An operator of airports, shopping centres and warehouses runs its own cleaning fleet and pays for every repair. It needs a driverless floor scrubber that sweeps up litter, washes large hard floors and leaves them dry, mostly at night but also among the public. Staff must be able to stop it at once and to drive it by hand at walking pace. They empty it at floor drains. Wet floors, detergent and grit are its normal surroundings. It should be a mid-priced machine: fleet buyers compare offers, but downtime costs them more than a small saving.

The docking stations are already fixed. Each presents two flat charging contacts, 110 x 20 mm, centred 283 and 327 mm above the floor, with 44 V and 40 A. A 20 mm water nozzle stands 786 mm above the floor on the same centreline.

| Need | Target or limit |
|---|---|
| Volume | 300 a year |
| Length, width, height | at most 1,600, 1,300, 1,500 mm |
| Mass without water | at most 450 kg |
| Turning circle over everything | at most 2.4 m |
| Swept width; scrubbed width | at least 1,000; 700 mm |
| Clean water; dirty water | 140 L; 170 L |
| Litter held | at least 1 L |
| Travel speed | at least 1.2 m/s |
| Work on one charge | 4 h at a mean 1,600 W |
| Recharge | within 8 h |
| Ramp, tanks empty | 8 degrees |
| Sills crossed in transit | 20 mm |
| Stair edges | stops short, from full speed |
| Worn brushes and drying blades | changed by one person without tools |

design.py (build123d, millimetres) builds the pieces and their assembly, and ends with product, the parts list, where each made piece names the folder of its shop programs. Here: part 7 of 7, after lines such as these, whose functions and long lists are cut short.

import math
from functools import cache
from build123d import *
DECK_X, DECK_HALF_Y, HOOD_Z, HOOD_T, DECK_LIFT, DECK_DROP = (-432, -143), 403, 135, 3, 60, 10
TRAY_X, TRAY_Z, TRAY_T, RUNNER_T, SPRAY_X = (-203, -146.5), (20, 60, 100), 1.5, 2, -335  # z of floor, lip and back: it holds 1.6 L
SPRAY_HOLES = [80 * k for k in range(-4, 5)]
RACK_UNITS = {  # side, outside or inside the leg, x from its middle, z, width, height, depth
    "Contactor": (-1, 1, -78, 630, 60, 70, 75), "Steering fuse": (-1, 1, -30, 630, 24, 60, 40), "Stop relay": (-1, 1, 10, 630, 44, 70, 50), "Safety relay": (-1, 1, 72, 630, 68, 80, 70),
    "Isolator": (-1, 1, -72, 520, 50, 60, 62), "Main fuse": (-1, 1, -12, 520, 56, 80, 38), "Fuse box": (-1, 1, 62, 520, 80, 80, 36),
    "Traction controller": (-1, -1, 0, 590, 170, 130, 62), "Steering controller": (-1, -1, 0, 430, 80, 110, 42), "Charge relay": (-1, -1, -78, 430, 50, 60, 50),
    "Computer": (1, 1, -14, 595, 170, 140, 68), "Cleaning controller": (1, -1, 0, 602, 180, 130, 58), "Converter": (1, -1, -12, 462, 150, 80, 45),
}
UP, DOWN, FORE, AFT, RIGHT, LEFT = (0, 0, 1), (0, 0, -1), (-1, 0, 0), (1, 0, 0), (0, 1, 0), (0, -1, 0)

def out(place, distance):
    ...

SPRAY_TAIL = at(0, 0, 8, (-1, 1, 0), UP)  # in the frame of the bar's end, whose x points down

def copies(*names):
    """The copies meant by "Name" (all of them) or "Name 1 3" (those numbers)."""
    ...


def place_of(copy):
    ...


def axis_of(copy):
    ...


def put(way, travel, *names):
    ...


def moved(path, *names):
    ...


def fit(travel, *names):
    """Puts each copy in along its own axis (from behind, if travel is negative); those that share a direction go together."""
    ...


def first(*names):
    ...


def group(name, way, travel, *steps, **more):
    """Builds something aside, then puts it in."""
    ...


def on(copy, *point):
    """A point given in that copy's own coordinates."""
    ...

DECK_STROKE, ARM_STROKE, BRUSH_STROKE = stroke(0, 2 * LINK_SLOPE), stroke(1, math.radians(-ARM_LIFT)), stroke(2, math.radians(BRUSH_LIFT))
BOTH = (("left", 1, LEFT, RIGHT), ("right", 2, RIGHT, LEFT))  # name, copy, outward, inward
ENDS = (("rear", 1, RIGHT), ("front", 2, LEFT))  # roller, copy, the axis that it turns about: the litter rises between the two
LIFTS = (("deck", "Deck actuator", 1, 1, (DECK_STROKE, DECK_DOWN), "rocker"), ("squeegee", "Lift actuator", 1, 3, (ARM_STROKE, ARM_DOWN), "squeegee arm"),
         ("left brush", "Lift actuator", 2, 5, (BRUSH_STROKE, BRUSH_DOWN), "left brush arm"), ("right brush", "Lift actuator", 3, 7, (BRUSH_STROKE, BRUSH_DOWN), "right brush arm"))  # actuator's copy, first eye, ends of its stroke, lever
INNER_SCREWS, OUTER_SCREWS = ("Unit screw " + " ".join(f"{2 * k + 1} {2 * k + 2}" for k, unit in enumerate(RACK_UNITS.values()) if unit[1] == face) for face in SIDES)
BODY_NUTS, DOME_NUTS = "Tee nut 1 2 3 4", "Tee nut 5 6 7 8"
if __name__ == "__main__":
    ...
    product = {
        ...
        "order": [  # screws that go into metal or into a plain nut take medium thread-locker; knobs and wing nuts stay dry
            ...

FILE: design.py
            # the deck's linkage, then the deck
            *group("rocker", DOWN, 120, first("Rocker bar"), put(RIGHT, 160, "Rocker lever"), fit(20, "Link 1 2"), fit(-15, "Bush 1 2 3 4")),
            *[step for side, k, outward, _ in BOTH for step in group(f"{side} deck link", DOWN, 80, first(f"Link {k + 2}"), fit(-15, f"Bush {2 * k + 3} {2 * k + 4}"))], *fit(30, "Pivot screw 1 3 5 7"),
            *[step for (_, piece, k, eye, _, _), aside in zip(LIFTS, (0, 0, 40, -40)) for step in (
                *moved([[0, 0, -27], [0, aside, -1], [0, 0, -100]], f"{piece} {k}", f"{piece} rod {k}"), *fit(40, f"Eye bolt {eye}"), *fit(20, f"Eye nut {eye}"))],
            *fit(40, "Eye bolt 2"), *fit(20, "Eye nut 2"),
            *group("deck", DOWN, 240, first("Hood"), put(LEFT, 60, "Side plate"), put(RIGHT, 60, "Side strip"), put(DOWN, 20, "Tray runner"), put(UP, 20, "Deck lug"), fit(15, "Weld nut"),
                   group("spray bar", UP, 20, first("Spray bar"), fit(15, "Spray elbow")), fit(15, "Spray plug", "Small hose end 7"), fit(20, "Idler dowel"),
                   *[group(f"{end} drive bearing", LEFT, 60, first(f"Roller housing {k}"), put(RIGHT, 30, f"Roller bearing inner {k}", f"Roller bearing outer {k}"), put(RIGHT, 20, f"Roller seal {k}"), put(RIGHT, 60, f"Drive stub {k}")) for end, k, _ in ENDS],
                   fit(20, "Roller housing screw 1 2 3 4 5 6"), *[put(RIGHT, 60, f"Roller motor {k}", f"Roller motor shaft {k}") for _, k, _ in ENDS], fit(20, "Roller motor screw"), put(RIGHT, 830, "Roller"),
                   group("idlers", RIGHT, 70, first("Idler plate"),
                         *[group(f"{end} idle bearing", RIGHT, 60, first(f"Roller housing {k + 2}"), put(LEFT, 30, f"Roller bearing inner {k + 2}", f"Roller bearing outer {k + 2}"), put(LEFT, 20, f"Roller seal {k + 2}"),
                                 put(LEFT, 30, f"Idler stub {k}"), fit(15, f"Idler cap {k}")) for end, k, _ in ENDS], fit(20, "Roller housing screw 7 8 9 10 11 12")),
                   fit(25, "Idler knob"), fit(20, "Pulley key"), fit(45, "Roller pulley", "Motor pulley"), fit(15, "Pulley screw"), fit(40, "Belt"), fit(20, "Guard post", "Door magnet"),
                   group("guard", LEFT, 60, first("Belt guard"), put(FORE, 20, "Guard end 1"), put(AFT, 20, "Guard end 2")), fit(20, "Guard screw"),
                   group("tray", RIGHT, 880, first("Litter tray"), put(LEFT, 20, "Tray end 1"), put(RIGHT, 20, "Tray end 2"), put(RIGHT, 20, "Tray handle")),
                   *[group(f"{side} door", outward, 50, first(f"Door {k}"), *[put(inward, 20, f"Door hinge {n}", f"Door hinge leaf {n}") for n in (2 * k - 1, 2 * k)], put(outward, 20, f"Skirt {k}")) for side, k, outward, inward in BOTH],
                   fit(15, "Door screw")),
            *fit(30, "Pivot screw 2 4 6 8"),
            # side brushes and squeegee
            *[step for side, k, _, _ in BOTH for step in group(
                f"{side} brush", DOWN, 200, first(f"{side.title()} brush arm"), fit(-15, f"Bush {2 * k + 9} {2 * k + 10}"), put(axis_of("Side brush-1"), 50, f"Brush motor {k}", f"Brush motor shaft {k}"),
                fit(20, f"Brush motor screw {4 * k - 3} {4 * k - 2} {4 * k - 1} {4 * k}"), fit(-30, f"Brush hub {k}"), fit(30, f"Hub pin {k}"))], *fit(30, "Pivot screw 11 12 13 14"),
            *group("squeegee arm", DOWN, 240, first("Arm base"), put(LEFT, 20, "Arm cheek 1"), put(RIGHT, 20, "Arm cheek 2"), put(UP, 20, "Arm lever"), fit(-15, "Bush 9 10"), fit(15, "Swing stop"),
                   *[group(f"{side} swing link", UP, 40, first(f"Swing link {k}"), *[fit(-30, f"{piece} {2 * k - 1} {2 * k}") for piece in ("Swing bush", "Swing pin")]) for side, k, _, _ in BOTH], fit(45, "Swing washer 1 3", "Swing bolt 1 3"),
                   group("yoke", DOWN, 80, first("Yoke"), put(UP, 20, "Roll block"), fit(-30, "Swing bush 5", "Swing pin 5")), fit(45, "Swing washer 2 4", "Swing bolt 2 4"),
                   group("carrier", AFT, 20, first("Carrier"), put(UP, 20, "Roll lug"), fit(25, "Pitch screw", "Pitch nut")), fit(45, "Swing washer 5", "Swing bolt 5"), fit(30, "Roll stop")),
            *fit(30, "Pivot screw 9 10"),
            *fit(95, "Eye bolt 4"), *fit(40, "Eye bolt 6 8"), *fit(20, "Eye nut 4 6 8"),
            *put(DOWN, 80, "Scanner", "Drop sensor", "Bumper switch"), *fit(20, "Sensor screw"),
            *put(DOWN, 30, "Bumper post"), *fit(30, "Post screw"), *put(DOWN, 30, "Rubber mount"),
            *group("bumper", DOWN, 60, first("Bumper bar"), put(UP, 30, "Bumper plate"), fit(25, "Bumper plug"), put(UP, 30, "Sill"), fit(25, "Sill screw")), *fit(20, "Mount screw"),
            # body, tanks and electrics
            *put(UP, 20, "Fascia bracket"),
            *group("contacts", FORE, 60, first("Contact block"), put(AFT, 30, "Contact bracket"), fit(25, "Block screw", "Contact", "Contact sleeve", "Cable lug", "Contact washer", "Spring washer"), fit(30, "Contact screw")), *fit(15, "Bracket screw"),
            *group("clean tank", UP, 400, first("Clean tank"), fit(30, "Filler tail", "Feed tail", "Small tail", "Small grommet 3 4"), put(LEFT, 20, "Cap ring", "Tank cap"), fit(70, "Level switch 1 2"),
                   fit(35, "Filler hose end 1", "Feed hose end 1", "Small hose end 1")),
            *group("electrics", UP, 420, first("Front rack"), fit(15, "Rack grommet", *[name for name, (_, face, *_) in RACK_UNITS.items() if face < 0]), fit(15, INNER_SCREWS)), *fit(15, "Rack screw 1 2 3 4"),
            *fit(15, *[name for name, (_, face, *_) in RACK_UNITS.items() if face > 0], OUTER_SCREWS, "Board post", "Board", "Board screw"), *fit(50, "Board cover"), *fit(15, "Board cover screw"),
            *group("drip tray", UP, 80, first("Drip tray"), group("funnel", FORE, 40, first("Funnel"), fit(35, "Filler hose end 2")), fit(20, "Funnel screw")), *fit(15, "Drip tray screw"),
            *put(UP, 400, "Battery"), *fit(20, "Battery screw"),
            *group("vacuum", UP, 400, first("Rear rack"), put(UP, 20, "Turbine"), fit(15, "Turbine screw"), fit(35, "Large hose end 4 5")), *fit(15, "Rack screw 5 6 7 8"), *fit(30, "Battery plug"),
            *group("lower body", UP, 760, first("Lower body"), fit(15, BODY_NUTS),
                   put(LEFT, 20, "Hatch seal"), put(RIGHT, 50, "Latch case", "Latch paddle"), fit(20, "Latch screw")),
            *fit(400, "Wide washer 1 2 3 4 5 6", "Body screw"),
            *[step for side, k, _, inward in BOTH for step in group(f"{side} gas spring", UP, 400, first(f"Stay rod {k}", f"Stay tube {k}"), fit(-20, f"Stay pin {k} {k + 2}"), put([-c for c in inward], 20, f"Stay foot {k}"),
                                                                    fit(35, f"Stay washer {k}", f"Stay bolt {k}"), path=[[0, 0, 20], [14 * c for c in inward], [0, 0, 380]])], *fit(20, "Stay screw"),
            *group("waste tank", UP, 250, first("Waste tank"), fit(30, "Hose elbow", "Drain tail", "Tank grommet"), fit(70, "Level switch 3"), fit(35, "Large hose end 1 2 3"),
                   moved([[0, 0, -20], [-110, 0, 0], [0, 0, 220]], "Float valve"), moved([[0, 0, -20], [-150, 25, 0], [0, 0, 220]], "Litter basket"), put(UP, 20, "Lid seal")),
            {"put": copies("Tank strap"), "in_place": "tied"}, *fit(25, "Strap screw"),
            *group("dome", UP, 460, first("Dome"), fit(15, DOME_NUTS), moved([[0, 0, 15], [0, -70, 0], [0, 0, -60]], "Keeper"),
                   *[moved([[40 * c for c in inward], [0, 0, -130]], f"Stay bracket {k}") for _, k, _, inward in BOTH], fit(25, "Stay washer 5 6 7 8", "Stay bracket screw"),
                   group("front pod", axis_of("Front pod-1"), 70, first("Front pod"), put([-c for c in axis_of("Front pod-1")], 40, "Camera 4"), fit(-40, "Camera 3"), fit(15, "Fill flap")), fit(15, "Pod washer", "Pod screw"), fit(35, "Fill spout"),
                   *[group(f"{side} panel", axis_of(f"Side sonar-{k}"), 40, first(f"{side.title()} pod"), fit(-70, f"Camera {k}"), fit(-60, f"{side.title()} panel"), fit(25, f"Side sonar {k}")) for side, k, _, _ in BOTH], fit(25, "Panel screw"),
                   put(UP, 30, "Handle"), fit(25, "Handle sleeve", "Handle washer", "Handle screw"), put(LEFT, 80, "Hose clip"), fit(25, "Clip screw"), group("drain end", (1, -1.3, 0.2), 70, first("Drain cuff"), fit(30, "Drain plug")),
                   aside={"Latch paddle-1": [0, -4, 0]}),
            *put(AFT, 20, "Hinge leaf 1 2"), *put(AFT, 20, "Hinge leaf 3 4"), *fit(25, "Hinge screw"),
            *[step for _, k, _, inward in BOTH for piece in ("Stay washer", "Stay bolt") for step in moved([[180 * c for c in inward], [0, 0, 450]], f"{piece} {k + 2}")],

            *group("console", UP, 70, first("Console"), group("turret", UP, 30, first("Turret"), put(UP, 30, "Lidar", "Lidar cap"), fit(20, "Wide washer 13", "Lidar screw")), put(DOWN, 20, "Turret plate"), fit(20, "Turret screw"),
                   fit(35, "Screen"), put(axis_of("Stop body-1"), 55, "Stop body", "Stop head"), fit(45, "Stop nut", "Push button", "Button nut", "Toggle", "Toggle nut"), fit(-20, "Lower pad"),
                   put([-c for c in axis_of("Wheel sender-1")], 60, "Wheel sender", "Sender shaft"), fit(55, "Upper pad", "Sender nut", "Hand wheel"), fit(20, "Hand wheel screw", "Crank handle")), *fit(25, "Console screw"),
            *group("fascia", FORE, 280, first("Fascia"), put(FORE, 90, "Recess"), put(UP, 20, "Dock camera"), put(FORE, 160, "Light strip"), put(UP, 25, "Fascia seal"), fit(30, "Front sonar", "Dock sensor"),
                   put(axis_of("Power switch-1"), 30, "Power switch", "Power rocker")), *fit(20, "Fascia screw"),
            *put(LEFT, 70, "Left cover"), *put(RIGHT, 70, "Right cover"), *fit(15, "Wide washer 7 8 9 10 11 12", "Cover screw"), *fit(20, "Hatch stud"), *put(LEFT, 70, "Hatch"),
            *[step for side, k, outward, inward in BOTH for step in (
                *group(f"{side} wheel", outward, 90, first(f"Wheel core {k}"), put(outward, 100, f"Rear tyre {k}"), put(inward, 40, f"Wheel bearing inner {2 * k - 1}", f"Wheel bearing outer {2 * k - 1}"),
                       put(outward, 70, f"Bearing spacer {k}"), put(outward, 40, f"Wheel bearing inner {2 * k}", f"Wheel bearing outer {2 * k}")),
                *fit(30, f"Axle washer {k}", f"Axle bolt {k}", f"Hub cap {k}"))],
            *fit(-25, "Side brush"), *fit(25, "Brush knob"),
            *group("squeegee", DOWN, 60, first("Beam top"), put(DOWN, 20, "Rear wall", "Front wall"), put(UP, 20, "Spigot"), put(AFT, 20, "Band post"), put(DOWN, 65, "Rear blade"), fit(12, "Blade pin"),
                   group("rear band", DOWN, 60, first("Rear band"), fit(15, "Band latch")), put(FORE, 20, "Front blade"), put(FORE, 20, "Front band"),
                   fit(15, "Blade screw"), fit(40, "Hose cuff", "End roller"), fit(50, "Roller pin"), fit(55, "Castor bolt"), fit(50, "Castor sleeve", "Castor fork", "Castor washer", "Wing nut"),
                   put(DOWN, 70, "Castor wheel"), fit(60, "Castor axle"), fit(20, "Castor nut")), *fit(20, "Squeegee knob"),
            *put(UP, 120, "Lid"),
        ],
        "show": [
            {"move": {"deck lift": DECK_STROKE, "squeegee lift": ARM_STROKE, "left brush lift": BRUSH_STROKE, "right brush lift": BRUSH_STROKE, "steering": 60}, "seconds": 1},
            {"move": {"deck lift": 0, "squeegee lift": 0, "left brush lift": 0, "right brush lift": 0, "steering": -45}, "seconds": 1.2},
            {"move": {"steering": 0, "left brush": -180, "right brush": 180, "front roller": 360, "rear roller": 360}, "seconds": 0.6},
            {"move": {"front wheel": 360, "left brush": -1260, "right brush": 1260, "front roller": 2880, "rear roller": 2880}, "seconds": 2.4, "steady": True},
            {"move": {"steering": 35, "squeegee swing": -18, "left brush": -1620, "right brush": 1620, "front roller": 3600, "rear roller": 3600}, "seconds": 0.8},
        ],
        "spec": {"size": [None, 1160, 1350], "grams": 400000, "volts": 36, "watts": 1600, "run_hours": 4, "flows": [
            {"of": "water", "bar": 0.1, "in": list(on("Filler tail-1", 0, 0, 25)), "out": list(on("Feed tail-1", 0, 0, 20)), "bore": 12},
            {"of": "water", "bar": 0.5, "in": list((place_of("Spray elbow-1") * out(SPRAY_TAIL, 22)).position), "out": [SPRAY_X, SPRAY_HOLES[0], HOOD_Z + 0.7], "bore": 1.5},
            {"of": "water", "bar": 0.1, "in": list(on("Large hose end-1", 0, 0, -5)), "out": list(on("Drain tail-1", 0, 0, 25)), "bore": 4},
            {"of": "air", "bar": 0.17, "in": list(on("Large hose end-1", 0, 0, -5)), "out": list(on("Large hose end-2", 0, 0, -5)), "bore": 5},
        ]},
    }
